**Ward delivery robot: project kick-off**

Our hospital dealers keep asking for something to take linen and sterile-goods rounds off the porters. We will build a delivery robot with its own two-shelf trolley. It fetches the trolley at the store, takes it through corridors and passenger lifts, and leaves it on the ward, where staff push it by hand. Nobody should have to couple or uncouple anything.

We plan 200 a year. The load is 200 kg, trolley included, and each shelf needs at least 650 × 500 mm clear. Robot and trolley together must stay within 1,200 mm long, 1,000 mm wide and 1,050 mm high without goods, so that people can ride along and see over them, and within 400 kg loaded. They travel at 1 m/s or more, climb 1:12 ramps and cross 10 mm lift sills. A charge lasts an 8-hour shift at an average draw of 180 W.

The robot parks at our existing 48 V wall charger. Its three sprung contacts lie one above another, 14 mm apart, the middle one 143 mm above the floor, on a nose that reaches out 60 mm.

Everything is wiped daily with disinfectant, and a spilt drip must not reach the electrics. Anyone standing beside the robot must be able to stop it, and a porter must be able to push it away with a flat battery. The safety case will follow ISO 3691-4.

We are a sheet-metal maker of hospital furniture with four fitters. Tooling for the whole outer shell may cost €40,000. Dealers will sell at about €32,000, so the works cost has to stay under €16,000. Their technicians must be able to change the battery on site with hand tools.

---

**Carry the trolley or tow it**

Two cases set the size of most things: 200 kg standing on the robot, and 400 kg on a 1:12 ramp. The ramp takes 400 × 9.81 / 12 = 327 N, and rolling at 2% adds 78 N, so about 405 N in all.

A tug would be the simplest machine. But a trolley with useful shelves is about 625 mm deep, which leaves 575 mm of the length for the tug, and a trolley on four swivel castors wanders when it is backed into a lift. It also needs a coupling. So the robot backs under the trolley and lifts it clear of the floor.

A flat robot wholly under the shelf would be shorter still, but then the stop buttons are out of reach and the electronics compete with the lift for height. I put a tower in front for console, controls and stop buttons, and a low deck behind it. The body is 600 × 1,000 mm. The trolley's posts stand 760 mm apart. With a castor's brake pedal turned inwards, 71 mm from its post's axis, 9 mm remains beside the body.

**Grip under a load that comes and goes**

Each drive wheel is 160 mm in diameter, with a 400 W servo and a 20:1 planetary gearbox. That gives 1.27 × 20 × 0.92 = 23 N m; the ramp asks 405 × 0.08 / 2 = 16 N m. The holding brake gives 1.5 × 20 = 30 N m. The motor's short peak of 69 N m is above the gearbox's 40 N m, but with the load in the middle, about 570 N on each wheel, it slips first, at 570 × 0.8 × 0.08 = 36 N m. With the load to one side it may pass 40, so the drives' current limit holds each motor to 2 N m in driving, which is 2 × 20 × 0.92 = 37 N m after losses. In braking the losses add to the gearbox's load, so there the limit is 1.8 N m: 1.8 × 20 / 0.92 = 39 N m. The gearbox's own two output bearings carry the wheel, whose middle is 32 mm outside the mounting face. That overhang, and an efficiency above 1.8 × 20 / 40 = 0.90 in braking, need the supplier's confirmation.

The harder question is how to keep those wheels pressed down. Fixed to the chassis, they would hang free at the foot of a ramp. On plain springs they would keep the same force whether the deck is empty or full. I join each drive wheel to the rear castor behind it with a rocker of 10 mm plate, pivoted 280 mm behind the drive axle. Of a 200 kg load, 1,962 × 475/630 × 130/410 = 470 N reaches the drive wheels. With an estimated 670 N when empty, that makes 1,140 N.

At a ramp's foot the front castors rise 350/12 = 29 mm over a 630 mm base, which is 2.7°. In reverse, with the castors swung round, it is 2.8°. Rubber buffers stop the rocker at 3°. The 25 mm axle is welded through both side walls, with 20 mm journals. Even 1.5 kN a side at 24 mm gives 1,500 × 24 / 785 = 46 MPa, or 138 MPa with a threefold notch effect at the shoulder; S355 yields at 345.

**Raising it level, and finding it again**

A scissor lift needs its greatest force when folded flat, and it fills the middle of the chassis, where the two wheel motors almost meet. Four screws at the corners leave that space free. Four motors kept in step would cost three more drives, so one toothed belt turns all four 16 × 5 ball screws from one 200 W servo with a right-angle 20:1 gearbox. I size for 3 kN: 3,000 × 0.005 / (2π × 0.9) = 2.7 N m at the screws, against 0.64 × 20 = 12.8 N m before losses. Each screw sees about 750 N of its 7.5 kN; with all 3 kN on one pad, the two beside it take about 3,000 × 349/250 / 2 = 2.1 kN each. Guide rods take the side loads.

The stroke is 60 mm. Of this, 25 mm lifts the castors off the floor, and the rest lets the deck's pins pass 13.5 mm under the trolley's bars. At 12 mm/s it takes 5 s.

The deck frame is a 4 mm steel hat section with a bar welded across each end, so that the load cannot spread its walls. Two rubber pads carry the trolley. Two coned pins place it, one in a round hole and one in a slot, and draw it in from 10 mm off. Two light sensors look for 14 mm reflectors under the shelf, and the deck rises only when both see theirs. There is no latch; weight and pins hold the trolley. An empty one can tip if someone leans on its edge, so the deck needs a latch that the lift closes; its place has to be worked out.

The trolley is welded from stainless 304 tube, rod and sheet, because it is wiped every day and we have the trade for it.

**A shell for €40,000**

Injection moulds for covers this large would use up the tooling money on the first one or two. At 200 a year I vacuum-form 3 mm flame-retardant PC-ABS and rout it. Forming asks for draft (2.5° on the base bands, 1.5° on the tower's flanks) and rounded edges. The base bands are split at the drive axle, so one tool forms both front and tail halves. Eight tools make all the formed covers: skirt, base cover, sensor strip, upper cover, waist, main cover, fascia and console. Steel sleeves take the screws' preload in the base covers.

Chassis, lift plate and deck are laser-cut and folded steel, and the tower's frame is mostly sawn square tube; chassis, deck frame and tower are welded. That is our own work and needs no tools. Motors, gearboxes, screws, castors and sensors are bought.

**Drips, people and cables**

Rubber rings seal the deck lid round its pins and sensors. What runs off its front edge falls into a gutter on the tower's back cover. The rest lands outside a rubber rim on the top plate and leaves by four drains.

Two safety laser scanners stand in opposite corners, each with a 270° view. One scanner would be cheaper, but it is blind behind the machine. There is a stop button on each side of the tower, 752 mm up, and contact edges at nose and tail. The tail edge stands 40 mm proud, so the charging strips lie 46 mm behind its face, within reach of the 60 mm nose. A key switch in the left flank opens the wheel brakes from a 24 V, 1.5 Ah battery of its own: 1.5 / 0.6 A = 2.5 hours of pushing.

The controls sit on one aluminium plate in the tower and are tested before they go in. Cables run down beside the traction battery and under the lift plate. Those to the wheel motors and the deck have tied slack loops, and one cable serves all four deck sensors.

**Building and opening it**

The chassis is welded and coated, then the finished rockers slide on to the axle. Base covers, top plate and upper covers follow, then the tower with its electronics, fascia and main cover. The lift, built on its own plate, goes in from above, then the battery, back cover and deck lid. For service the lift needs only the lid off, once its motor is unplugged through a hatch in the floor, and its limit switches and deck cable are freed. The battery needs lid and back cover off, and comes out with the robot on its wheels.

**Check against the brief**

- Load of 200 kg: met by lift force and drive torque; the welded frames are to be load-tested. In reverse each rear castor takes 1,962 × 535/690 × 280/350 / 2 = 609 N of a centred load, besides its share of the robot, and may carry 981 N; how far off centre the goods may stand has to be worked out.
- Shelves: met, 735 × 575 mm between the posts.
- No coupling by hand: met by lift and pins; how truly the robot docks is to be tested.
- Size: met, at 1,048 mm long, about 902 mm wide with the trolley's castors turned out, and 921 mm high with the deck up.
- Loaded mass: met. Robot, trolley and two light packs come to about 163 kg by the model's volumes. About 30 kg of that, trolley and packs, already counts in the 200 kg load, so fully loaded they weigh about 333 kg.
- Speed: met; 150 rpm gives 1.26 m/s, and I set 1.2.
- Ramp: torque and rocker travel are met, with only 0.2° to spare in reverse. That is 180 × tan 0.2° = 0.6 mm at the buffers, which welding can use up, so they must be made thinner and shimmed to a measured gap. Grip needs a friction of 405 / 1,140 = 0.36, to be tested on wet vinyl. In reverse the swung castors cut the load's share on the drive wheels to 1,962 × 535/690 × 70/350 = 304 N, so the controller takes a laden robot up ramps only forwards.
- Sills of 10 mm: missed from rest when laden. I estimate that it needs a roll of 0.3 m/s. This is the price of leaving so much weight on the castors. When stopped against a sill, it backs off 200 mm and takes that run by itself: at 0.3 m/s² it needs 0.3² / (2 × 0.3) = 0.15 m. This is to be tested fully laden.
- Eight hours: missed as the cells age. New ones last 48 × 30 / 180 = 8.0 h with no reserve. The draw and the ageing of the cells are to be tested. Cells worn to 80% last 6.4 h, so it needs 40 Ah: 48 × 40 × 0.8 / 180 = 8.5 h. About 5 kg more still fits the mass; the room has to be worked out, as gutter, cables and lift plate close the battery in.
- Charger: met for height, pitch and reach; please confirm that its voltage suits the lithium battery, and that its contacts are plus, sense and minus from the top.
- Wiping and drips: to be tested with water, and the painted PC-ABS with the hospitals' disinfectants, which can crack it under stress.
- Stopping by hand: met beside the tower, but missed at the tail, from whose end the button is 840 mm away. Stop buttons are needed within reach there too; the flank ends 300 mm up, under the trolley's shelf, so their place has to be worked out and tried.
- Pushing with a flat battery: the brakes open while the key is held; the push that it takes is to be tested.
- ISO 3691-4: missed as long as nothing latches the trolley. The rest is to be assessed, above all the scanner fields that leave out the trolley's posts when backing slowly. With a trolley on the deck they leave out only the posts, and watch the whole way behind the tail, so the robot parks at the charger without one. Each post still hides a strip of floor beside the trolley; whether the robot can turn safely with someone standing there must be checked.
- Battery change with hand tools: met; hexagon keys free lid, back cover and strap, and its 14 kg, or about 19 kg with 40 Ah, lift out by two handles.
- 200 a year: 50 for each of the four fitters; the hours are to be timed on the first build.
- Shell tooling and works cost: not costed; tool quotes and a priced parts list are needed before release. The shared forming tools, the folded steel and the single lift motor help to keep both costs down.

The model below doesn't have the latch, the tail buttons and the larger battery yet. All three hold up its release, and so do the laden test of the run-up, the check on turning beside the posts, the tool quotes and the priced parts list.

design.py (build123d, millimetres) builds the pieces and their assembly, and ends with product, the parts list, where each made piece names the folder of its shop programs. Its other words: bodies: what moves as one, the first standing still; joins: how the copies of a body hold; joints: a tree, each at 0 in the pose drawn; stops: copies that meet at the end of a range; couples: gears, screws, belts and cables; rolls: how it runs on the floor; springs: their two ends; cables: drawn only; order: each copy with the way it comes from, and how far; show: about six seconds of the product at work; along: threaded on before the wire is fixed; carries: the load of its use; yearly: how many are made in a year; spec: the ratings, loads, sizes and flows of such a product; drives: what moves each axis; tools: tool points with their payload; tolerances: datums, sizes and fits that matter, by piece. Part 1 of 5:

FILE: design.py
"""Hospital delivery robot: a tower in front, and a lifting deck behind that carries a two-shelf trolley.
x runs across, y backwards from the drive axle, z up from the floor. The deck stands at the top of its stroke."""
import functools
import math

from build123d import *


LOW = (Align.CENTER, Align.CENTER, Align.MIN)
HIGH = (Align.CENTER, Align.CENTER, Align.MAX)
SIDES = (1, -1)
CLEAR = {3: 3.4, 4: 4.5, 5: 5.5, 6: 6.6, 8: 9}  # clearance holes, ISO 273 medium
PITCH = {3: 0.5, 4: 0.7, 5: 0.8, 6: 1, 8: 1.25, 12: 1.75}

# Body and base covers
WIDTH, CORNER = 600, 80
LENGTH = 1000
WALL = 3  # of all formed covers
SEAM = 0.5  # each half cover ends so far before the axle
RUN_ON = 15  # a formed sheet runs so far past its trim line
SKIRT_Z, SKIRT_KNEE_Z, BAND_Z, SLOT_Z, STRIP_Z, UPPER_Z, WAIST_Z, WAIST_TOP = 20, 78, 110, 182, 234, 258, 300, 353
SKIRT_IN, SKIRT_KNEE_IN, SKIRT_TOP_IN = 28, 7.5, 6
BUMPER_Z, BUMPER_OUT = 82, 8
TAIL_BUMPER_OUT = 40  # in docking it is the last guard: from 0.15 m/s the laden robot stands after 20 mm of it
BUMPER_END, TAIL_BUMPER_END = 260, 468  # from the axle; between them the flanks are bare, to pass the trolley's brake pedals
WAIST_IN = 12
BAND_DRAFT = 2.5  # of the formed bands
BAY_X, BAY_Y = 254, 459  # half sizes of the opening for tower and deck
COVER_POSTS = [(s * x, y) for s in SIDES for x, y in ((270, -60), (270, -270), (150, -470))]  # in the front half
WAIST_POSTS = [p for p in COVER_POSTS if p[1] < -200]
LEDGE_X, LEDGE_YS = 252, (70, 300)  # screws of the base covers
SKIRT_SCREWS = [(s * x, y) for s in SIDES for x, y in ((196, -130), (196, -270), (70, -419))]
SLEEVE_D, SKIRT_HOLE, COVER_HOLE = 8, 10, 8.6  # steel sleeves take the screws' preload, and the plastic can grow round them
SONAR_Z, SONAR_HEAD, SONAR_PAIR, SONAR_ANGLE = 247, 16, 22, 45
EYE_Z, EYE_D = 279, 10  # docking camera
FLOOR_EYE_X, FLOOR_EYE_Z, FLOOR_EYE_D, FLOOR_EYE_L = 184, 60, 12, 18  # range sensors in the skirt, which look down ahead of the castors
EDGE_LEAD = (0, -490, 96)  # where the bumper's lead passes the skirt

# Tower covers
TOWER_BACK = -220
TOWER_HALF = 304  # half width at the back edge
TOWER_DRAFT = 1.5  # of the formed flanks
MAIN_Z, MAIN_RIM = 345, 7
MAIN_ARC_Y, MAIN_ARC_Z, MAIN_ARC_R = -173, -2, 720  # the white cover's upper edge rises along the sides on this arc
FASCIA_IN, FASCIA_Z, FASCIA_TOP, FASCIA_RISE, SHOULDER = 8, 628, 802, 2, 28
FASCIA_Y = -LENGTH / 2 + FASCIA_IN
LIGHT_Z, LIGHT_L, LIGHT_H = 673, 300, 16
POCKET_W, POCKET_Z, POCKET_TOP, POCKET_DEEP = 78, 724, 772, 28  # the depth camera looks out through its sloping floor
AHEAD_LENS, AHEAD_TILT = (28.5, 736), 15  # it sees from 14 degrees under the level to 44 over it
WINDOW_W, WINDOW_H = 62, 16
ROOF_WINDOW_Z, ROOF_WINDOW_H, DOWN_LENS, DOWN_TILT = 762, 12, (21, 768), 40  # a second one looks down through the pocket's roof, from 11 degrees under the level to the floor 0.4 m ahead
STOP_Y, STOP_Z, PANEL_HOLE = -300, 752, 22.3  # standard hole for 22 mm buttons
RECESS_X, RECESS_YS, RECESS_Z, RECESS_H, RECESS_RIM, RECESS_T = 270, (-375, -227), 490, 80, 27.5, 2  # the switch recess in the left flank
RECESS_WINDOW_Y, RECESS_WINDOW, ISOLATOR_Y, RELEASE_Y = -308, (114, 64), -290, -335
BLOCK, BLOCK_L, BLOCK_HOLE = 20, 32, 22  # bonded blocks that take the covers' screws
MAIN_BLOCK_ZS, FASCIA_BLOCK_ZS = (385, 590), (660, 760)
RIB_T, RIB_DEEP, RIB_GAP, MAIN_RIB_ZS, FASCIA_RIB_Z, ROOF_RIB_X = 8, 27, 1, (406, 476, 546), 640, 218  # bonded ribs that lead a push into the frame

# Console, measured from the fascia's front top edge and along its roof
CONSOLE_W, CONSOLE_FRONT, CONSOLE_BACK, CONSOLE_LIP, CONSOLE_SLOPE, CONSOLE_FLARE = 500, 64, 250, 11, 23, 15
SCREEN_S, SCREEN_W, SCREEN_H, SCREEN_BORDER = 99, 217, 136, 16  # 10.1 inch; S runs up the console's face
SCREEN_CASE_W, SCREEN_CASE_H, SCREEN_DEEP, VESA = 232, 150, 20, 75
BEZEL_W, BEZEL_H, BEZEL_BEVEL = 8, 6, 4  # the raised frame round the screen
SEAL_T, SEAL_W, SEAL_GAP, SCREEN_BRACKET_T = 3, 4, 2, 3  # the foam seals of screen and console, and the gap that they are squeezed to
CONSOLE_SEAL_W = 6
BUTTON_X, START_S, START_D, POWER_S, POWER_HOLE = -188, 142, 54, 64, 19.2
READER_X, READER_S = 182, 120
CONSOLE_POST_X, CONSOLE_POST_YS, CONSOLE_POST_D = 230, (110, 225), 16
ROOF = Pos(0, FASCIA_Y, FASCIA_TOP) * Rot(FASCIA_RISE, 0, 0)
DESK = Pos(0, CONSOLE_FRONT, CONSOLE_LIP) * Rot(CONSOLE_SLOPE, 0, 0)

# Chassis
CORE_X, CORE_Y, CORE_CUT, CORE_T = 210, 410, 62, 3  # two opposite corners are cut back for the lidars
FLOOR_Z, FLOOR_T, FLOOR_Y, NOSE_X, NOSE_Y = SKIRT_Z + WALL, 5, 305, 103, 430
FLOOR_TOP = FLOOR_Z + FLOOR_T
TOP_T, TOP_X, TOP_Y = 4, 280, 480
TOP_Z = STRIP_Z - TOP_T
LIFT_WAY_X, LIFT_WAY_YS, TOWER_WAY_X, TOWER_WAY_YS = 208, (-170, 390), 190, (-395, -125)  # the top plate's opening
FLANGE_X, FLANGE_HOLE_X, FLANGE_YS = 242, 229, (-330, -275, 0, 275, 330)
DRIVE_NOTCH_X, DRIVE_NOTCH_Y, DRIVE_NOTCH_Z, TAIL_NOTCH_Y, TAIL_NOTCH_Z = 148, 46, 138, 288, 90  # a rocker's gearbox and castor pad swing in these
CASTOR_X, CASTOR_Y, CASTOR_H, CASTOR_D, CASTOR_TRAIL, CASTOR_HOLES, CASTOR_SEAT_T = 190, 380, 100, 75, 30, (51.5, 61.5), 8
SEAT_TOP, SEAT_YS = CASTOR_H + CASTOR_SEAT_T, (325, 488)  # the front seats reach out behind the bumper, and back it
TAIL_SEAT_Z, TAIL_SEAT_T, BUMPER_BAR_X, BUMPER_BAR_Z, BUMPER_BAR_T = 133, 5, 215, 84, 4
LIDAR_Z = TAIL_SEAT_Z + TAIL_SEAT_T
RAIL_T, RAIL_W = 5, 52
HATCH_Y, HATCH, HATCH_T, HATCH_HOLES = 190, (220, 200), 1.5, (240, 180)  # the hand hole under the lift motor
GROMMET_X, GROMMET_ZS, GROMMET_D = 120, (143, 160), 32  # cable ways in the front and the tail wall
LIDAR_X, LIDAR_Y, LIDAR_D, LIDAR_H, LIDAR_HOLES = 212, 425, 88, 87, ((25, 25), (25, -25), (-12, 35))
BATTERY_W, BATTERY_L, BATTERY_H, BATTERY_Y, BATTERY_SOCKET = 320, 150, 186, -237, (50, -48)  # it lifts out through the tower's open back
STRAP_W, STRAP_T, STRAP_HOLE_X, STRAP_HOLES, TRAY_T, TRAY_W, TRAY_RIM = 50, 3, 176, 24, 3, 280, 25
STRAP_X, BATTERY_Z = BATTERY_W / 2 + 3, FLOOR_TOP + TRAY_T
FOAM_T, FOAM_GAP, FOAM_W = 10, 7, 30  # the pad under the strap, and the gap that it is squeezed to
CHARGE_Z, CHARGE_Y, CHARGE_T, CHARGE_HOLES, CHARGE_WINDOW = 143, 494, 14, (132, 32), (120, 46)
CONTACT_L, CONTACT_W, CONTACT_T, CONTACT_PITCH, CONTACT_HOLES = 110, 10, 3, 14, 90
CONTACT_SLEEVE_D, TERMINAL_T, WASHER_T = 6, 0.8, 0.5  # brass sleeves carry the screws' preload through the block

# Drive modules
TRACK, TYRE_D, TYRE_W, RIM_D, RIM_BORE, RIM_WEB, RIM_PILOT, RIM_PCD = 490, 160, 40, 144, 128, (20, 30), 20, 36
AXLE_Z = TYRE_D / 2
RATIO = 20  # of all three gearboxes
GEAR_SQUARE, GEAR_L, GEAR_PILOT, GEAR_HOLES = 70, 60, 56, 54
SERVO_SQUARE, SERVO_L, SERVO_PILOT, SERVO_HOLES, SERVO_SHAFT, SERVO_FLANGE = 60, 130, 50, 49.5, 14, 8  # 60 mm servo flange: four holes on a 70 circle
WHEEL_IN = (TRACK - TYRE_W) / 2
WHEEL_GAP = 5  # between a drive wheel and the skirt: the rocker gives sideways in a corner
# On each side a rocker joins the drive wheel to the rear castor, so the wheel's grip grows with the load. The foot of a 1:12 ramp takes 2.7 degrees of its swing.
# The pivot lies 155 behind the load's middle: with 200 kg on the top shelf the front castors stay down to 3 m/s2, which is more than brakes or grip give.
PIVOT_Y, PIVOT_Z, SWING = 280, 56, 3
GEAR_FACE, ARM_T, ARM_Z, ARM_HEEL_Z = CORE_X + 3, 10, 38, 33  # the gearbox is screwed to the arm's inner face
HUB_D, HUB_SPIGOT, HUB_L, BUSH_D, BUSH_L, BUSH_FLANGE, BUSH_FLANGE_T = 36, 30, 44, 23, 16.5, 30, 1.5
PIVOT_D, PIVOT_JOURNAL, PIVOT_FIT, END_PLAY, PIVOT_CAP_D, PIVOT_CAP_T = 25, 20, 0.04, 0.4, 32, 4
PIVOT_SHOULDER = GEAR_FACE - BUSH_FLANGE_T - END_PLAY / 2
PIVOT_END = GEAR_FACE + HUB_L + BUSH_FLANGE_T + END_PLAY / 2
ROCKER_PAD_W, ROCKER_PAD_T, ROCKER_PAD_YS, ARM_END = 76, 12, (296, 424), 336
BUFFER_W, BUFFER_L, BUFFER_T, BUFFER_Y = 20, 30, 8, 115  # the front edges of a lower and an upper buffer end the swing
BUFFER_X, BUFFER_GAP = GEAR_FACE + BUFFER_W / 2, (PIVOT_Y - BUFFER_Y + BUFFER_L / 2) * math.tan(math.radians(SWING))
SPRING_D, SPRING_WIRE, SPRING_COILS, SPRING_L, SPRING_FREE, SPRING_Y = 36, 3.5, 9, 94, 130, -105  # it moves more of the castor's load to the wheel
SPRING_SEAT, SPRING_SEAT_T, SEAT_DEEP = 44, 8, 3
SPRING_X, RAIL_Z = GEAR_FACE + SPRING_SEAT / 2, SLOT_Z - WALL - RAIL_T
SPRING_Z = RAIL_Z - SPRING_SEAT_T + SEAT_DEEP - SPRING_L
ARM_NOSE_Z = SPRING_Z + SEAT_DEEP - SPRING_SEAT_T
BUFFER_ZS = (FLOOR_TOP, RAIL_Z - BUFFER_T)

# Lift and deck
STROKE, OVERRUN, LEAD, TROLLEY_LIFT = 60, 2, 5, 25  # the limit switches act within the overrun, and the buffers at its end
LIFT_X, LIFT_YS, GUIDE_YS = 125, (-110, 300), (-45, 225)
POST_D, RING_D, RING_T = 16, 24, 4
LIFT_SCREWS = [(s * LIFT_X, y) for y in LIFT_YS for s in SIDES]
GUIDES = [(s * LIFT_X, y) for y in GUIDE_YS for s in SIDES]
LIFT_PLATE_Z, LIFT_PLATE_T, LIFT_PLATE_X, LIFT_PLATE_YS, LIFT_PLATE_RIM = 150, 5, 205, (-154, 344), 35
LIFT_TOP = LIFT_PLATE_Z + LIFT_PLATE_T
LUG_X, LUG_W, LUG_L, LUG_T, LUG_YS, LUG_HOLES = 197, 24, 64, 8, (-116, 300), 40
HOUSING_D, HOUSING_FLANGE, HOUSING_FLANGE_T, HOUSING_L, HOUSING_PCD, RETAINER_T, BEARING_CLEAR = 40, 64, 8, 26, 52, 2, 26
JOURNAL, BEARING_D, BEARING_W, INNER_RING, SPACER_L = 12, 32, 20, 18, 4  # a pair of 7201 bearings
BEARING_TOP = LIFT_TOP + HOUSING_FLANGE_T
PULLEY_Z, PULLEY_L, PULLEY_TEETH, PULLEY_OD, PULLEY_HUB, BELT_W, BELT_T = BEARING_TOP + SPACER_L, 28, 24, 37, 8, 15, 1.8
BELT_Z = PULLEY_Z + PULLEY_HUB + 2.5
THREAD_Z, THREAD_L, SCREW_D, LOCK_NUT_L = PULLEY_Z + PULLEY_L, 113, 16, 8
NUT_D, NUT_FLANGE, NUT_FLATS, NUT_PCD, NUT_L, NUT_FLANGE_T, GUIDE_BUSH_L, GUIDE_FLANGE_T = 28, 48, 40, 38, 42, 10, 37, 6  # SFU1605-3 ball nut and LMF16 bush
KEY_W, KEY_L, SERVO_KEY_W = 4, 18, 5  # DIN 6885
LIFT_MOTOR_AT, LIFT_MOTOR_HOLES, LIFT_PILOT = (0, 290), 52, 40
LIFT_SERVO_L, ELBOW_OUT, ELBOW_DOWN = 110, 50, 42  # the right-angle gearbox takes its motor so far from the output's axis and face
IDLER_D, IDLERS = 32, [(s * 45, 204) for s in SIDES]
FRAME_Z, FRAME_T, FRAME_X, FRAME_FLANGE_X, FRAME_YS = 273, 4, 160, 244, (-150, 340)
FRAME_WAY_YS, FRAME_WAY_Z = (0, 250), 328  # grommets in the deck frame's walls
DECK_BAR_H, DECK_BAR_END_H, DECK_BAR_T = 30, 10, 3  # a cross bar closes each end of the deck frame
BUSH_TOP, STOP_WASHER_T = FRAME_Z + FRAME_T + GUIDE_FLANGE_T, 3
GUIDE_TOP = BUSH_TOP + OVERRUN + RING_T
GUIDE_FOOT = BUSH_TOP - GUIDE_BUSH_L - STROKE - OVERRUN - RING_T
LID_TOP, LID_T, LID_X, LID_YS, LID_SKIRT = 375, 1.5, 250, (-214, 455), 76
LID_Z = LID_TOP - LID_T
# What is spilt on the deck runs down the lid's skirts, or along the back cover's gutter, on to the top plate outside the bay's rim, and out through four drains.
GUTTER_X, GUTTER_Z, GUTTER_W, GUTTER_LIP, LID_FRONT_SKIRT = 244, 246, 28, 14, 60
BAY_RIM, DRAIN_D, DRAINS = 10, 10, [(s * 248, y) for s in SIDES for y in (-200, 230)]
LID_SEAL_D, LID_SEAL_T, LID_SEAL_STRETCH = 36, 2, 1
PAD_X, PAD_W, PAD_L, PAD_T, PAD_Y = 224, 40, 590, 5, 125
LID_SCREWS = [(s * PAD_X, y) for s in SIDES for y in (-125, 95, 275)]
# Pins and sensors stand on the deck frame and pass through the lid, which so lifts off with no lead on it.
BAR_YS, PIN_X, PIN_D, PIN_H, PIN_CONE = (-55, 305), 184, 24, 28, 10  # the cone draws the trolley in from so far off
PINS = [(-PIN_X, BAR_YS[0]), (PIN_X, BAR_YS[1])]
LOAD_SENSORS = [(-x, y) for x, y in PINS]
MARK_SENSORS = [(-PIN_X, PAD_Y - 65), (PIN_X, PAD_Y + 65)]
REFLECTOR_D, REFLECTOR_T = 14, 3  # both mark sensors see theirs only while both pins' tips lie under their holes
SENSOR_D, SENSOR_L, SENSOR_COLLAR, SENSOR_COLLAR_H = 18, 40, PIN_D, 5
SENSOR_BOX_AT, SENSOR_BOX_SIZE = (-115, 90), (30, 100, 18)  # it gathers the four sensors' leads into one cable
LIMIT_T, LIMIT_GAP, LIMIT_Y, LIMIT_ZS, LIMIT_SET = 14, 2.5, 120, (214, 276), 3  # the switches sense the deck frame's lower edge, and are set in slots
LIMIT_X = FRAME_X + LIMIT_GAP + LIMIT_T

# Tower frame
TUBE, TUBE_WALL, TOWER_X, TOWER_YS, TOWER_TOP, FOOT_T, FOOT_W = 25, 1.5, 225, (-430, -239.5), 785, 8, 40
TOWER_POST_Z = STRIP_Z + FOOT_T
BACK_Y, BACK_T, BACK_X, BACK_ZS, BACK_COVER_T = TOWER_YS[1] + TUBE / 2, 4, 289, (356, 800), 2
BACK_SCREWS = [(s * 258, z) for s in SIDES for z in (420, 560, 720)]
BAR_T, BAR_ZS, PANEL_T, PANEL_W, PANEL_ZS = 5, (385, 742), 6, 410, (372, 755)
PANEL_Y = TOWER_YS[0] + TUBE / 2 + BAR_T
PANEL_SCREWS = [(s * 193, z) for s in SIDES for z in BAR_ZS]
# On the electronics panel, seen from behind: the unit's middle, its width, height and depth. Two screws hold each, 5 from its ends.
DRIVES_AT, DRIVE_SIZE = [(u, 465) for u in (-140, -60, 20)], (76, 130, 36)
CONTACTOR_AT, CONTACTOR_SIZE = (108, 440), (50, 80, 58)
FUSE_AT, FUSE_SIZE = (165, 450), (30, 100, 30)
SMALL_FUSE_AT, SMALL_FUSE_SIZE = (193, 460), (18, 70, 20)
MINUS_AT, PLUS_AT, BUS_SIZE = (-191, 465), (70.5, 435), (20, 100, 24)
DIODES_AT, DIODES_SIZE = (-191, 680), (22, 70, 26)
CONVERTER_AT, CONVERTER_SIZE = (112, 548), (70, 110, 32)
RESISTOR_AT, RESISTOR_SIZE = (178, 565), (30, 110, 16)
SAFETY_AT, SAFETY_SIZE = (-20, 580), (90, 80, 56)
SWITCH_AT, SWITCH_SIZE = (-135, 580), (100, 80, 26)
COMPUTER_AT, COMPUTER_SIZE = (-90, 690), (170, 120, 56)
BOARD_AT, BOARD_SIZE, BOARD_HOLES, BOARD_T, BOARD_LIFT = (105, 675), (150, 100), (138, 88), 1.6, 10
MOTION_AT, MOTION_SIZE, MOTION_HOLES = (-21, 580), (120, 70), (108, 58)  # on the panel's front
BACKUP_AT, BACKUP_SIZE = (125, 590), (100, 110, 36)  # the brakes' own battery, on the panel's front
CABLE_WAYS, CABLE_WAY, UNIT_FOOT = [(12, 690), (58, 580)], (70, 24), 3
# Each lead has a keyed socket of its own. A unit's sockets stand in rows, from below, and in each row from the robot's right to its left.
SOCKET_PITCH, SOCKET_H, SOCKET_OUT, HARNESS_Y = 13, 10, 6, -321
DRIVE_SOCKETS = (("motor", "encoder", "brake release"), ("minus", "chopper", "plus"), ("lower limit", "upper limit", "encoder out"), ("CAN out", "stop", "logic", "CAN in"))
CONTACTOR_SOCKETS = (("out", "in"), ("coil", "tap"))
CONVERTER_SOCKETS = (("minus", "plus"), ("out", "remote"))
SAFETY_SOCKETS = (("right drive", "right encoder", "lift drive", "left encoder", "left drive"), ("front lidar", "tail edge", "front edge", "tail lidar", "contactor"),
                  ("key", "lidar supply", "load sensors"), ("right button", "left button", "reset", "supply"))
SWITCH_SOCKETS = (("front lidar", "tail lidar", "spare", "service", "computer"), ("supply",))
COMPUTER_SOCKETS = (("tail camera", "Ethernet", "front camera", "battery", "speaker", "CAN", "supply"),
                    ("card reader", "screen", "right aerial", "left aerial", "camera ahead", "camera down", "light"))
BACKUP_SOCKETS = (("out", "charge"),)
DIODES_SOCKETS = (("right",), ("left",), ("in",))
SENSOR_BOX_SOCKETS = (("trunk",), ("front mark",), ("front load",), ("rear mark",), ("rear load",))
FAN_AT, FAN, FAN_HOLES, SPEAKER_AT, SPEAKER, SPEAKER_HOLES = (-110, 690), 80, 71.5, (110, 690), 66, 54
FAN_T, SPEAKER_T = 25, 8
CAMERA_SIZE, CAMERA_HOLES = (72, 26, 20), 36
DIFFUSER_L, DIFFUSER_H, DIFFUSER_T, LIGHT_TAIL = 336, 36, 10, 26
LIGHT_SCREWS = [(-160, 0), (-55, 12.5), (55, -12.5), (160, 0)]

STOP_TRAVEL, START_TRAVEL = 4, 2
# Plugs on the boards, one for each cable
CIRCUITS = ("computer", "switch", "safety", "lidars", "screen", "motion", "right drive", "lift drive", "left drive", "fan", "brake battery", "start lamp", "light")
OUTLETS, INLET, LIGHT_INPUT, LIGHT_PLUG = {name: (9 * k - 54, -36) for k, name in enumerate(CIRCUITS)}, (-45, 36), (45, 36), (181, 0)
MOTION_PLUGS = {"supply": (-36, 27), "drives": (-12, 27), "computer": (12, 27), "start": (30, 27), "power": (41, 27),
                "sonars": (-40, -28), "front floor": (-25, -28), "tail floor": (-10, -28), "deck": (15, -28), "load": (37, -28)}

# Trolley
TROLLEY_X, TROLLEY_YS, LEG_D, LEG_WALL = 380, (-175, 425), 25, 1.5
TROLLEY_POSTS = [(s * TROLLEY_X, y) for y in TROLLEY_YS for s in SIDES]
TROLLEY_Y, TROLLEY_L = sum(TROLLEY_YS) / 2, TROLLEY_YS[1] - TROLLEY_YS[0]
ROLLER_H, ROLLER_D, ROLLER_TRAIL, ROLLER_TURNS = 113, 75, 28, (-50, 0, -15, 10)
LEG_Z, LEG_TOP, PLUG_COLLAR, PLUG_FOOT, PLUG_L, CAP_H = TROLLEY_LIFT + ROLLER_H, 910, 12, 20, 28, 11
BAR_W, BAR_H, BAR_WALL, BAR_SLOT = 50, 25, 1.5, 12  # bars under the shelves
DOCK_WALL = 2  # of the two docking bars, on whose holes' edges the deck's pins draw the trolley in
SIDE_RAIL, SIDE_RAIL_END, SHELF_LAP, VENT_D = 25, 5, 20, 4  # square tubes from post to post carry the bars and the sheet's edges; they end so far from a post's axis
BAR_L = 2 * TROLLEY_X - SIDE_RAIL
SHELF_ZS, SHELF_T, SHELF_RIM = (LID_TOP + PAD_T + BAR_H, 844), 1.2, 26  # undersides
SHELF_LIP, SHELF_LIP_X = 6, 270  # over the deck the lower shelf's rims are cut back to this, and leave 25 for fingers
GUARD_ZS, GUARD_D = (429, 883), 10


def tan(degrees):
    return math.tan(math.radians(degrees))


def cos(degrees):
    return math.cos(math.radians(degrees))


def sin(degrees):
    return math.sin(math.radians(degrees))


def corners(across, along, at=(0, 0)):
    """Four points on a rectangle."""
    return [(at[0] + i * across / 2, at[1] + j * along / 2) for i in SIDES for j in SIDES]


def facing(at, way, x=None):
    """A place at a point, with its z axis along way."""
    return Plane(origin=at, z_dir=way, x_dir=x).location


def plan(z, inset=0):
    """The body's outline from above, at height z."""
    with BuildSketch(Plane.XY.offset(z)) as outline:
        RectangleRounded(WIDTH - 2 * inset, LENGTH - 2 * inset, CORNER - inset)
    return outline.sketch.face()


def ahead_of(y, z0, z1):
    """The room in front of y between two heights: a cover is trimmed to it."""
    return Solid.make_box(2 * WIDTH, LENGTH, z1 - z0, Plane((-WIDTH, y - LENGTH, z0)))


def band(rim_z, flat_z, edge, inset, skin):
    """A tray in the body's outline, widest at its rim and drafted to its flat face; skin is 0 outside and WALL inside."""
    way = 1 if flat_z > rim_z else -1
    depth = abs(flat_z - rim_z) - skin
    with BuildPart() as tray:
        loft([plan(rim_z - way * RUN_ON, inset + skin - RUN_ON * tan(BAND_DRAFT)), plan(rim_z + way * depth, inset + skin + depth * tan(BAND_DRAFT))], ruled=True)
        fillet(tray.edges().group_by(Axis.Z)[-1 if way > 0 else 0], edge - skin)
    return tray.part


@functools.cache
def skirt_body(skin=0):
    lean = (SKIRT_IN - SKIRT_KNEE_IN) / (SKIRT_KNEE_Z - SKIRT_Z)
    rise = (SKIRT_KNEE_IN - SKIRT_TOP_IN) / (BAND_Z - SKIRT_KNEE_Z)
    with BuildPart() as tray:
        loft([plan(SKIRT_Z + skin, SKIRT_IN + skin * (math.hypot(1, lean) - lean)), plan(SKIRT_KNEE_Z + skin * (lean + rise) / 2, SKIRT_KNEE_IN + skin),
              plan(BAND_Z + RUN_ON, SKIRT_TOP_IN + skin - RUN_ON * rise)], ruled=True)
        fillet(tray.edges().group_by(Axis.Z)[0], 6 - skin)
    return tray.part


@functools.cache
def base_body(skin=0):
    return band(BAND_Z, SLOT_Z, 8, 0, skin)


@functools.cache
def strip_body(skin=0):
    return band(UPPER_Z, STRIP_Z, 5, 0, skin)


@functools.cache
def upper_body(skin=0):
    return band(UPPER_Z, WAIST_Z, 8, 0, skin)


@functools.cache
def waist_body(skin=0):
    return band(WAIST_Z, WAIST_TOP, 6, WAIST_IN, skin)


def opening(half_x, half_y, radius):
    """A rounded opening about the axle, from above."""
    with BuildSketch() as cut:
        RectangleRounded(2 * half_x, 2 * half_y, radius)
    return cut.sketch


def skirt_opening():
    with BuildSketch() as cut:
        Rectangle(2 * (CORE_X - 28), 2 * (CORE_Y - 4))
        with Locations(corners(2 * CASTOR_X, 2 * CASTOR_Y)):  # the castors swing in these
            Rectangle(148, 148)
        Rectangle(2 * (TRACK / 2 + TYRE_W / 2 + WHEEL_GAP), 2 * 72)  # the drive wheels
        fillet(cut.vertices().filter_by(lambda v: abs(v.X) > 240 and abs(v.Y) > 440), 50)
        fillet(cut.vertices().filter_by(lambda v: not (abs(v.X) > 190 and abs(v.Y) > 390)), 7)
    return cut.sketch


def floor_eye_places():
    """On the skirt's leaning front, with z pointing out."""
    lean = (SKIRT_IN - SKIRT_KNEE_IN) / (SKIRT_KNEE_Z - SKIRT_Z)
    return [facing((s * FLOOR_EYE_X, SKIRT_IN - (FLOOR_EYE_Z - SKIRT_Z) * lean - LENGTH / 2, FLOOR_EYE_Z), (0, -1, -lean), (1, 0, 0)) for s in SIDES]


def make_skirt():
    with BuildPart() as skirt:
        add(skirt_body())
        add(skirt_body(WALL), mode=Mode.SUBTRACT)
        add(ahead_of(-SEAM, 0, BAND_Z), mode=Mode.INTERSECT)
        extrude(skirt_opening(), amount=SKIRT_KNEE_Z, mode=Mode.SUBTRACT)
        with Locations(SKIRT_SCREWS):
            Cylinder(SKIRT_HOLE / 2, SKIRT_KNEE_Z, align=LOW, mode=Mode.SUBTRACT)
        with Locations(facing(EDGE_LEAD, (0, 1, 0))):
            Cylinder(3, 20, mode=Mode.SUBTRACT)
        with Locations(floor_eye_places()):
            Cylinder(FLOOR_EYE_D / 2 + 0.1, 20, mode=Mode.SUBTRACT)
    return skirt.part


def make_bumper(end=BUMPER_END, out=BUMPER_OUT):
    """A rubber contact edge round the skirt's upper band."""
    with BuildPart() as bumper:
        extrude(plan(BUMPER_Z, -out), amount=BAND_Z - BUMPER_Z - SEAM, dir=(0, 0, 1))
        fillet(bumper.edges().group_by(Axis.Z)[0], 11)
        fillet(bumper.edges().group_by(Axis.Z)[-1], 7)
        add(skirt_body(), mode=Mode.SUBTRACT)
        add(ahead_of(-end, 0, BAND_Z), mode=Mode.INTERSECT)
    return bumper.part


def make_tail_bumper():
    """A deep edge, cut to the body's width so that it passes between the trolley's castors."""
    with BuildPart() as bumper:
        add(make_bumper(TAIL_BUMPER_END, TAIL_BUMPER_OUT))
        Box(WIDTH, 2 * LENGTH, BAND_Z, align=LOW, mode=Mode.INTERSECT)
    return bumper.part


def base_opening():
    with BuildSketch() as cut:
        Rectangle(2 * CORE_X + 3, 2 * CORE_Y + 3)
        chamfer(cut.vertices().sort_by_distance((LIDAR_X, -LIDAR_Y))[0], CORE_CUT + 1)
        fillet(cut.vertices(), 4.2)
    return cut.sketch


def lidar_opening():
    with BuildSketch() as cut:
        with Locations((LIDAR_X, -LIDAR_Y)):
            Circle(LIDAR_D / 2 + 2)
    return cut.sketch


def charge_window():
    with BuildSketch(Plane.XZ.offset(LENGTH / 2 - 10)) as cut:
        with Locations((0, CHARGE_Z)):
            RectangleRounded(*CHARGE_WINDOW, 7)
    return cut.sketch


def base_cover(tail):
    """It slides off endwise, and takes its unscrewed lidar along."""
    with BuildPart() as cover:
        add(base_body())
        add(base_body(WALL), mode=Mode.SUBTRACT)
        add(ahead_of(-SEAM, BAND_Z, STRIP_Z), mode=Mode.INTERSECT)
        extrude(base_opening(), amount=STRIP_Z, mode=Mode.SUBTRACT)
        extrude(lidar_opening(), amount=STRIP_Z, mode=Mode.SUBTRACT)
        with Locations([(s * LEDGE_X, -y) for s in SIDES for y in LEDGE_YS]):
            Cylinder(SKIRT_HOLE / 2, STRIP_Z, align=LOW, mode=Mode.SUBTRACT)
        if tail:
            extrude(charge_window(), amount=20, mode=Mode.SUBTRACT)
    return cover.part


def make_nose_cover():
    return base_cover(False)


def make_tail_cover():
    return base_cover(True)


def sonar_places():
    """Each pair of heads: its middle on the body's outline, with z pointing out."""
    x, y = WIDTH / 2 - CORNER + CORNER * sin(SONAR_ANGLE), LENGTH / 2 - CORNER + CORNER * cos(SONAR_ANGLE)
    return [facing((0, -LENGTH / 2, SONAR_Z), (0, -1, 0), (1, 0, 0))] + [
        facing((s * x, -y, SONAR_Z), (s * sin(SONAR_ANGLE), -cos(SONAR_ANGLE), 0), (cos(SONAR_ANGLE), s * sin(SONAR_ANGLE), 0)) for s in SIDES]


def make_sonar_strip():
    with BuildPart() as strip:
        add(strip_body())
        add(strip_body(WALL), mode=Mode.SUBTRACT)
        add(ahead_of(-SEAM, 0, UPPER_Z), mode=Mode.INTERSECT)
        extrude(opening(BAY_X + 2, BAY_Y + 2, 12), amount=UPPER_Z, mode=Mode.SUBTRACT)
        with Locations(COVER_POSTS):
            Cylinder(COVER_HOLE / 2, UPPER_Z, align=LOW, mode=Mode.SUBTRACT)
        with Locations([place * Pos(s * SONAR_PAIR / 2, 0) for place in sonar_places() for s in SIDES]):
            Cylinder(SONAR_HEAD / 2 + 0.05, 20, mode=Mode.SUBTRACT)
    return strip.part


def make_upper_cover():
    with BuildPart() as cover:
        add(upper_body())
        add(upper_body(WALL), mode=Mode.SUBTRACT)
        add(ahead_of(-SEAM, UPPER_Z + SEAM, WAIST_TOP), mode=Mode.INTERSECT)
        extrude(opening(BAY_X, BAY_Y, 10), amount=WAIST_TOP, mode=Mode.SUBTRACT)
        with Locations(COVER_POSTS):
            Cylinder(COVER_HOLE / 2, WAIST_TOP, align=LOW, mode=Mode.SUBTRACT)
        with Locations(facing((0, -LENGTH / 2, EYE_Z), (0, 1, 0))):
            Cylinder(EYE_D / 2 + 0.05, 20, mode=Mode.SUBTRACT)
    return cover.part


def make_waist():
    with BuildPart() as waist:
        add(waist_body())
        add(waist_body(WALL), mode=Mode.SUBTRACT)
        add(ahead_of(TOWER_BACK - 4, WAIST_Z + SEAM, FASCIA_Z), mode=Mode.INTERSECT)
        extrude(opening(BAY_X - 4, BAY_Y - 6, 10), amount=FASCIA_Z, mode=Mode.SUBTRACT)
        with Locations(WAIST_POSTS):
            Cylinder(COVER_HOLE / 2, FASCIA_Z, align=LOW, mode=Mode.SUBTRACT)
    return waist.part


def tower_side(y, inset):
    """How far the tower's flank lies from the middle at y."""
    return TOWER_HALF - inset + (y - TOWER_BACK) * tan(TOWER_DRAFT)


def tower_plan(inset, back=TOWER_BACK + RUN_ON):
    front = -LENGTH / 2 + inset
    with BuildSketch() as outline:
        Polygon((-tower_side(front, inset), front), (tower_side(front, inset), front), (tower_side(back, inset), back), (-tower_side(back, inset), back), align=None)
        fillet(outline.vertices().group_by(Axis.Y)[0], CORNER - inset)
    return outline.sketch


def rim_of(face):
    """A face's edges, without the one at the tower's open back."""
    return face.edges().filter_by(lambda e: e.center().Y < TOWER_BACK)


@functools.cache
def main_body(skin=0):
    with BuildPart() as shell:
        extrude(tower_plan(skin), amount=FASCIA_TOP)
        with BuildSketch(Plane.YZ):
            with Locations((MAIN_ARC_Y, MAIN_ARC_Z)):
                Circle(MAIN_ARC_R - skin)
            with Locations((-LENGTH / 2, MAIN_Z - WALL - 1 + skin)):  # the lower edge curls in, and is trimmed
                Rectangle(2 * LENGTH, 2 * LENGTH, align=(Align.CENTER, Align.MAX), mode=Mode.SUBTRACT)
        extrude(amount=WIDTH, both=True, mode=Mode.INTERSECT)
        fillet(rim_of(shell.faces().sort_by(Axis.Z)[-1]), 6 - skin)
        fillet(rim_of(shell.faces().sort_by(Axis.Z)[0]), 14 - skin)
    return shell.part


def main_opening():
    """From above, for the fascia."""
    return Pos(0, 0, FASCIA_Z) * tower_plan(MAIN_RIM, 0)


def recess_window():
    with BuildSketch(Plane.YZ.offset(-RECESS_X)) as cut:
        with Locations((RECESS_WINDOW_Y, RECESS_Z)):
            RectangleRounded(*RECESS_WINDOW, 10)
    return cut.sketch


def make_main_cover():
    with BuildPart() as cover:
        add(main_body())
        add(main_body(WALL), mode=Mode.SUBTRACT)
        add(ahead_of(TOWER_BACK, MAIN_Z, FASCIA_TOP), mode=Mode.INTERSECT)
        extrude(main_opening(), amount=FASCIA_TOP, mode=Mode.SUBTRACT)
        extrude(recess_window(), amount=-50, mode=Mode.SUBTRACT)
    return cover.part


def camera_pocket(skin):
    with BuildPart() as pocket:
        with BuildSketch(Plane.YZ):  # a floor at 45 degrees, and a roof
            Polygon((FASCIA_Y - POCKET_DEEP, POCKET_Z - POCKET_DEEP), (FASCIA_Y + POCKET_DEEP, POCKET_Z + POCKET_DEEP),
                    (FASCIA_Y - POCKET_DEEP, 2 * POCKET_TOP - POCKET_Z - POCKET_DEEP), align=None)
            if skin:
                offset(amount=skin, kind=Kind.INTERSECTION)
        extrude(amount=POCKET_W, both=True)
        half = POCKET_W / 2 + skin
        with BuildSketch():  # drafted cheeks
            Polygon((-half - 5, FASCIA_Y - 50), (half + 5, FASCIA_Y - 50), (half - 5, FASCIA_Y + 50), (5 - half, FASCIA_Y + 50), align=None)
        extrude(amount=LENGTH, mode=Mode.INTERSECT)
        fillet(pocket.edges().filter_by(lambda e: e.center().Y > FASCIA_Y - POCKET_DEEP + 1), 3 + skin)
    return pocket.part


@functools.cache
def fascia_body(skin=0):
    with BuildPart() as shell:
        extrude(Pos(0, 0, FASCIA_Z - RUN_ON) * tower_plan(FASCIA_IN + skin), amount=FASCIA_TOP - FASCIA_Z + 50)
        split(bisect_by=Plane(ROOF * Pos(0, 0, -skin)), keep=Keep.BOTTOM)
        fillet(rim_of(shell.faces().sort_by(Axis.Z)[-1]), SHOULDER - skin)
        add(camera_pocket(skin), mode=Mode.SUBTRACT)
        fillet(shell.faces().filter_by(Plane.XZ).sort_by(Axis.Y)[0].inner_wires()[0].edges(), 4 - skin)
    return shell.part


def fascia_openings():
    """From the front: the light bar's slot and the cameras' windows."""
    with BuildSketch(Plane.XZ.offset(LENGTH / 2)) as cut:
        with Locations((0, LIGHT_Z)):
            SlotOverall(LIGHT_L, LIGHT_H)
        with Locations((0, POCKET_Z + POCKET_DEEP / 2 - 1)):
            RectangleRounded(WINDOW_W, WINDOW_H, 4.5)
        with Locations((0, ROOF_WINDOW_Z)):
            RectangleRounded(WINDOW_W, ROOF_WINDOW_H, 4.5)
    return cut.sketch


def roof_opening():
    with BuildSketch(Plane(ROOF)) as cut:  # for the console's cables
        with Locations((0, (CONSOLE_FRONT + CONSOLE_BACK) / 2)):
            RectangleRounded(2 * CONSOLE_POST_X - 36, CONSOLE_BACK - CONSOLE_FRONT - 30, 15)
    return cut.sketch


def stop_places():
    return [facing((s * tower_side(STOP_Y, FASCIA_IN), STOP_Y, STOP_Z), (s, -tan(TOWER_DRAFT), 0), (0, 0, 1)) for s in SIDES]


def console_posts(y):
    return [ROOF * Pos(s * CONSOLE_POST_X, y) for s in SIDES]


def make_fascia():
    with BuildPart() as fascia:
        add(fascia_body())
        add(fascia_body(WALL), mode=Mode.SUBTRACT)
        add(ahead_of(TOWER_BACK, FASCIA_Z, LENGTH), mode=Mode.INTERSECT)
        extrude(fascia_openings(), amount=-50, mode=Mode.SUBTRACT)
        extrude(roof_opening(), amount=10, both=True, mode=Mode.SUBTRACT)
        with Locations(stop_places()):
            Cylinder(PANEL_HOLE / 2, 20, mode=Mode.SUBTRACT)
        with Locations([place for y in CONSOLE_POST_YS for place in console_posts(y)]):
            Cylinder(CLEAR[4] / 2, 20, mode=Mode.SUBTRACT)
    return fascia.part


def desk_height(y, skin):
    return CONSOLE_LIP + (y - CONSOLE_FRONT) * tan(CONSOLE_SLOPE) - skin / cos(CONSOLE_SLOPE)


@functools.cache
def console_body(skin=0):
    lip, ridge = desk_height(CONSOLE_FRONT, 0), desk_height(CONSOLE_BACK, 0)
    half = CONSOLE_W / 2 - skin / cos(CONSOLE_FLARE)
    with BuildPart() as shell:
        with BuildSketch(Plane.YZ):  # front and back wall lean 10 degrees
            Polygon((CONSOLE_FRONT - (lip + RUN_ON) * tan(10), -RUN_ON), (CONSOLE_BACK + (ridge + RUN_ON) * tan(10), -RUN_ON), (CONSOLE_BACK, ridge), (CONSOLE_FRONT, lip), align=None)
            if skin:
                offset(amount=-skin, kind=Kind.INTERSECTION)
        extrude(amount=WIDTH / 2, both=True)
        with BuildSketch(Plane(DESK * Rot(90, 0, 0))):  # the flanks flare out from the face
            Polygon((-half - 150 * tan(CONSOLE_FLARE), -150), (half + 150 * tan(CONSOLE_FLARE), -150), (half - 10 * tan(CONSOLE_FLARE), 10), (10 * tan(CONSOLE_FLARE) - half, 10), align=None)
        extrude(amount=WIDTH / 2, both=True, mode=Mode.INTERSECT)
        fillet(shell.edges().filter_by(lambda e: e.center().Z > 1 + skin - RUN_ON), 7 - skin)
    return shell.part


def console_openings():
    with BuildSketch() as cut:
        with Locations((0, SCREEN_S)):
            RectangleRounded(SCREEN_CASE_W + 1, SCREEN_CASE_H + 1, 5)
        with Locations((BUTTON_X, START_S)):
            Circle(PANEL_HOLE / 2)
        with Locations((BUTTON_X, POWER_S)):
            Circle(POWER_HOLE / 2)
    return cut.sketch


def make_console():
    with BuildPart() as console:
        add(console_body())
        add(console_body(WALL), mode=Mode.SUBTRACT)
        split(bisect_by=Plane.XY.offset(SEAL_GAP), keep=Keep.TOP)  # it stands on its four posts, with its rim on the seal
        extrude(DESK * console_openings(), amount=6, both=True, mode=Mode.SUBTRACT)
    return console.part


def make_console_seal():
    """Foam, as cut, under the console's whole rim; it keeps spills out of the roof's opening."""
    half = []
    for y, lean in ((CONSOLE_FRONT, -1), (CONSOLE_BACK, 1)):
        foot = y + lean * (desk_height(y, 0) - SEAL_GAP) * tan(10)
        half.append((CONSOLE_W / 2 + (desk_height(foot, 0) - SEAL_GAP) * cos(CONSOLE_SLOPE) * tan(CONSOLE_FLARE), foot))
    with BuildPart() as seal:
        with BuildSketch() as outline:
            Polygon(*half, *[(-x, y) for x, y in half[::-1]], align=None)
            fillet(outline.vertices(), 7)
            offset(amount=-CONSOLE_SEAL_W, mode=Mode.SUBTRACT)
        extrude(amount=SEAL_T)
    return seal.part


def make_screen_bezel():
    width, height = SCREEN_W + 2 * SCREEN_BORDER + 1, SCREEN_H + 2 * SCREEN_BORDER + 1
    with BuildPart() as bezel:
        with BuildSketch():
            RectangleRounded(width + 2 * BEZEL_W, height + 2 * BEZEL_W, 6.5 + BEZEL_W)
            RectangleRounded(width, height, 6.5, mode=Mode.SUBTRACT)
        extrude(amount=BEZEL_H)
        chamfer(bezel.faces().sort_by(Axis.Z)[-1].outer_wire().edges(), BEZEL_BEVEL)
    return bezel.part


def console_post(y):
    """A rod bonded under the console's face, with a seat for a threaded insert."""
    with BuildPart() as post:
        Cylinder(CONSOLE_POST_D / 2, 2 * desk_height(y, WALL), align=LOW)
        split(bisect_by=Plane(Pos(0, 0, desk_height(y, WALL)) * Rot(CONSOLE_SLOPE, 0, 0)), keep=Keep.BOTTOM)
        add(blind_hole(5, 12), rotation=(180, 0, 0), mode=Mode.SUBTRACT)
    return post.part


def make_console_stub():
    return console_post(CONSOLE_POST_YS[0])


def make_console_post():
    return console_post(CONSOLE_POST_YS[1])


def make_cover_block():
    """Its mitred end is bonded to a cover's flank."""
    with BuildPart() as block:
        Box(2 * BLOCK_L, BLOCK, BLOCK, align=(Align.MIN, Align.CENTER, Align.MAX))
        Box(2 * (BLOCK_L - BLOCK_HOLE), BLOCK, BLOCK, align=HIGH)
        split(bisect_by=Plane((BLOCK_HOLE, 0, 0), z_dir=(1, 0, -tan(TOWER_DRAFT))), keep=Keep.BOTTOM)
        add(blind_hole(5, 14), mode=Mode.SUBTRACT)
    return block.part


def cover_rib(inset):
    """Bonded behind a cover's front; under a push its feet bear on the tower's front posts."""
    front, foot = inset + WALL - LENGTH / 2, TOWER_YS[0] - TUBE / 2 - RIB_GAP
    half = [(TOWER_X - 12, front), (TOWER_X + 12, front + 8), (TOWER_X + 12, foot), (TOWER_X - 12, foot), (TOWER_X - 40, front + RIB_DEEP)]
    with BuildPart() as rib:
        with BuildSketch() as outline:
            Polygon(*half, *[(-x, y) for x, y in half[::-1]], align=None)
            fillet(outline.vertices().filter_by(lambda v: abs(v.X) < TOWER_X - 20), 20)
        extrude(amount=RIB_T)
    return rib.part


def make_main_rib():
    return cover_rib(0)


def make_fascia_rib():
    return cover_rib(FASCIA_IN)


def make_roof_rib():
    """Bonded under the roof, just clear of a tower rail, for a hand that leans on the console. Drawn from the side."""
    ends = (TOWER_YS[0], TOWER_YS[1] - 5)
    with BuildPart() as rib:
        with BuildSketch():
            Polygon(*[(y, TOWER_TOP + RIB_GAP) for y in ends], *[(y, FASCIA_TOP + (y - FASCIA_Y) * tan(FASCIA_RISE) - WALL / cos(FASCIA_RISE)) for y in ends[::-1]], align=None)
        extrude(amount=RIB_T)
    return rib.part


def make_button_doubler():
    """Bonded behind a stop button, where a palm strikes the fascia."""
    with BuildPart() as doubler:
        with BuildSketch():
            RectangleRounded(44, 70, 8)
            Circle(PANEL_HOLE / 2, mode=Mode.SUBTRACT)
        extrude(amount=WALL)
    return doubler.part


def blind_hole(d, depth, thread=0, thread_depth=0):
    """A drilled hole that goes down from z = 0, with its point; a thread stands at its major diameter."""
    with BuildPart() as hole:
        Cylinder(d / 2, depth, align=HIGH)
        with Locations((0, 0, -depth)):
            Cone(0, d / 2, d / 2 / tan(59), align=HIGH)
        if thread:
            Cylinder(thread / 2, thread_depth, align=HIGH)
    return hole.part


# ---------------------------------------------------------------- chassis

def folded(points, t, plane=Plane.XY, r=None):
    """The section of a sheet t thick that is bent along the centre line through points, with the inside radius r."""
    r = r or t
    line = [Vector(*p) for p in points]
    normals = [Vector(-(b - a).Y, (b - a).X).normalized() for a, b in zip(line, line[1:])]
    mitres = [normals[0], *[(a + b) / (1 + a.dot(b)) for a, b in zip(normals, normals[1:])], normals[-1]]
    with BuildSketch(plane) as cut:
        Polygon(*[p - m * t / 2 for p, m in zip(line, mitres)], *[p + m * t / 2 for p, m in zip(line[::-1], mitres[::-1])], align=None)
        for p, m, a, b in zip(line[1:], mitres[1:], normals, normals[1:]):
            inward = m * math.copysign(t / 2, a.cross(b).Z)
            fillet(cut.vertices().sort_by_distance(p + inward)[0], r)
            fillet(cut.vertices().sort_by_distance(p - inward)[0], r + t)
    return cut.sketch


def on_circle(pcd, count=4, start=45, at=(0, 0)):
    return [(at[0] + pcd / 2 * cos(start + 360 * k / count), at[1] + pcd / 2 * sin(start + 360 * k / count)) for k in range(count)]


def both_ends(points):
    """Points of the front half, and their twins in the rear half."""
    return [(s * x, s * y) for s in SIDES for x, y in points]


def make_floor_plate():
    with BuildPart() as floor:
        with BuildSketch() as outline:
            Rectangle(2 * CORE_X, 2 * FLOOR_Y)
            Rectangle(2 * NOSE_X, 2 * NOSE_Y)
            fillet(outline.vertices().filter_by(lambda v: abs(v.X) < CORE_X - 1 and abs(v.Y) < CORE_Y), 30)
            fillet(outline.vertices().filter_by(lambda v: abs(v.Y) > CORE_Y), 8)
            with Locations((0, BUFFER_Y)):  # ears for the rockers' lower buffers
                RectangleRounded(2 * BUFFER_X + BUFFER_W + 4, BUFFER_L + 10, 5)
            with Locations([(s * CORE_X, 0) for s in SIDES]):  # under the gearboxes
                RectangleRounded(2 * (CORE_X - DRIVE_NOTCH_X), 2 * DRIVE_NOTCH_Y, 12, mode=Mode.SUBTRACT)
            with Locations((0, BATTERY_Y)):  # the battery's tray closes this one
                RectangleRounded(TRAY_W - 40, BATTERY_L - 40, 20, mode=Mode.SUBTRACT)
            with Locations((0, HATCH_Y)):
                RectangleRounded(*HATCH, 30, mode=Mode.SUBTRACT)
            with Locations(corners(*HATCH_HOLES, (0, HATCH_Y))):
                Circle(4 / 2, mode=Mode.SUBTRACT)
            with Locations(both_ends(SKIRT_SCREWS) + strap_holes(BATTERY_Y)):
                Circle(5 / 2, mode=Mode.SUBTRACT)
        extrude(amount=FLOOR_T)
    return floor.part


def make_floor_hatch():
    with BuildPart() as hatch:
        with BuildSketch():
            RectangleRounded(HATCH_HOLES[0] + 20, HATCH[1] + 16, 10)
            with Locations(corners(*HATCH_HOLES)):
                Circle(CLEAR[4] / 2, mode=Mode.SUBTRACT)
        extrude(amount=HATCH_T)
    return hatch.part


def side_wall(rear):
    """Drawn on the right, with the lidar's corner toward -y; rear is the sign of y at the robot's tail."""
    x, top = CORE_X - CORE_T / 2, TOP_Z - CORE_T / 2
    with BuildPart() as wall:
        extrude(folded([(x, FLOOR_TOP), (x, top), (FLANGE_X, top)], CORE_T, Plane.XZ.offset(-CORE_Y)), amount=2 * CORE_Y - CORE_CUT, dir=(0, -1, 0))
        with BuildSketch(Plane.YZ) as cuts:
            Rectangle(2 * DRIVE_NOTCH_Y, 2 * DRIVE_NOTCH_Z)
            with Locations((rear * (FLOOR_Y + 100), 0)):  # for the rear castor
                Rectangle(200, 2 * LIDAR_Z)
            with Locations((rear * (TAIL_NOTCH_Y + 50), (TAIL_NOTCH_Z + LIDAR_Z) / 2)):  # and its pad
                Rectangle(100, LIDAR_Z - TAIL_NOTCH_Z)
            with Locations((-rear * (FLOOR_Y + 100), 0)):  # over the castor seat
                Rectangle(200, 2 * SEAT_TOP)
            fillet(cuts.vertices(), 8)
            with Locations((rear * PIVOT_Y, PIVOT_Z)):
                Circle(PIVOT_D / 2 + 0.2)
        extrude(amount=WIDTH, mode=Mode.SUBTRACT)
        with Locations([(FLANGE_HOLE_X, y, TOP_Z) for y in FLANGE_YS]):
            Cylinder(8.7 / 2, CORE_T, align=HIGH, mode=Mode.SUBTRACT)  # M6 clinch nuts
    return wall.part


def make_right_wall():
    return side_wall(1)


def make_left_wall():
    return side_wall(-1)

def end_wall(seat_top, grommet_z, holes=()):
    """Drawn at the front; one end turns in behind the lidar."""
    y, knee = CORE_T / 2 - CORE_Y, CORE_X - CORE_CUT - 0.6
    with BuildPart() as wall:
        extrude(folded([(CORE_T - CORE_X, y), (knee, y), (knee + 60, y + 60)], CORE_T, Plane.XY.offset(FLOOR_TOP)), amount=TOP_Z - FLOOR_TOP, dir=(0, 0, 1))
        with Locations([(s * (NOSE_X + 100), -CORE_Y, 0) for s in SIDES]):  # over the seats
            Box(200, 200, seat_top, align=LOW, mode=Mode.SUBTRACT)
        with BuildSketch(Plane.XZ.offset(CORE_Y)):
            with Locations([(s * GROMMET_X, grommet_z) for s in SIDES]):
                Circle(GROMMET_D / 2)
            if holes:
                with Locations(holes):
                    Circle(4 / 2)
        extrude(amount=-CORE_T, mode=Mode.SUBTRACT)
    return wall.part


def make_front_wall():
    return end_wall(SEAT_TOP, GROMMET_ZS[0])


def make_tail_wall():
    return end_wall(LIDAR_Z, GROMMET_ZS[1], corners(*CHARGE_HOLES, (0, CHARGE_Z)))


def corner_seat(t):
    """A plate in a corner of the chassis, with the holes of a lidar."""
    with BuildPart() as seat:
        with BuildSketch() as outline:
            with Locations((NOSE_X, SEAT_YS[0])):
                Rectangle(LIDAR_X + 48 - NOSE_X, SEAT_YS[1] - SEAT_YS[0], align=(Align.MIN, Align.MIN))
            fillet(outline.vertices().group_by(Axis.X)[-1].sort_by(Axis.Y)[-1], 46)
            with Locations([(LIDAR_X + x, LIDAR_Y + y) for x, y in LIDAR_HOLES]):
                Circle(CLEAR[6] / 2, mode=Mode.SUBTRACT)
        extrude(amount=t)
    return seat.part


def make_castor_seat():
    """Carries a front castor below and, on the right, a lidar above."""
    with BuildPart() as seat:
        add(corner_seat(CASTOR_SEAT_T))
        with Locations(corners(*CASTOR_HOLES, (CASTOR_X, CASTOR_Y))):
            Hole(8 / 2)
    return seat.part


def make_tail_seat():
    """Carries the bumper bar and, on the left, a lidar."""
    return corner_seat(TAIL_SEAT_T)


def make_bumper_bar():
    """Hangs from the tail seats, and backs the tail's bumper. Drawn as seen from behind, with y up."""
    with BuildPart() as bar:
        with BuildSketch():
            with Locations((0, (BUMPER_BAR_Z + TAIL_SEAT_Z) / 2)):
                Rectangle(2 * BUMPER_BAR_X, TAIL_SEAT_Z - BUMPER_BAR_Z)
            with Locations((0, CHARGE_Z)):  # round the charging block
                RectangleRounded(CHARGE_HOLES[0] + 48, CHARGE_HOLES[1] + 30, 10, mode=Mode.SUBTRACT)
            with Locations((0, EDGE_LEAD[2])):
                Circle(10 / 2, mode=Mode.SUBTRACT)
        extrude(amount=BUMPER_BAR_T)
    return bar.part


def make_ledge_rail():
    with BuildPart() as rail:
        with BuildSketch():
            with Locations((CORE_X + RAIL_W / 2 - LEDGE_X, 0)):
                Rectangle(RAIL_W, 2 * LEDGE_YS[1] + 30)
            with Locations((TRACK / 2 - LEDGE_X, 0)):  # over the wheel
                RectangleRounded(TYRE_W + 16, 90, 8, mode=Mode.SUBTRACT)
            with Locations([(0, s * y) for s in SIDES for y in LEDGE_YS]):
                Circle(5 / 2, mode=Mode.SUBTRACT)
        extrude(amount=RAIL_T)
    return rail.part


def make_lug():
    """Four carry the lift plate."""
    with BuildPart() as lug:
        with BuildSketch():
            with Locations((CORE_X - CORE_T - LUG_X - LUG_W / 2, 0)):
                Rectangle(LUG_W, LUG_L)
            with Locations([(0, s * LUG_HOLES / 2) for s in SIDES]):
                Circle(6 / 2, mode=Mode.SUBTRACT)
        extrude(amount=LUG_T)
    return lug.part


def flange_holes():
    return [(s * FLANGE_HOLE_X, y) for s in SIDES for y in FLANGE_YS]


def make_top_plate():
    with BuildPart() as plate:
        with BuildSketch():
            RectangleRounded(2 * TOP_X, 2 * TOP_Y, 60)
            with Locations((0, sum(LIFT_WAY_YS) / 2)):  # the whole lift comes out this way
                RectangleRounded(2 * LIFT_WAY_X, LIFT_WAY_YS[1] - LIFT_WAY_YS[0], 12, mode=Mode.SUBTRACT)
            with Locations((0, sum(TOWER_WAY_YS) / 2)):  # the battery, and the cables to the tower
                RectangleRounded(2 * TOWER_WAY_X, TOWER_WAY_YS[1] - TOWER_WAY_YS[0], 20, mode=Mode.SUBTRACT)
            with Locations(DRAINS):  # outside the side walls
                Circle(DRAIN_D / 2, mode=Mode.SUBTRACT)
            with Locations(flange_holes()):
                Circle(CLEAR[6] / 2, mode=Mode.SUBTRACT)
            with Locations(both_ends(COVER_POSTS)):
                Circle(6 / 2, mode=Mode.SUBTRACT)
        extrude(amount=TOP_T)
    return plate.part
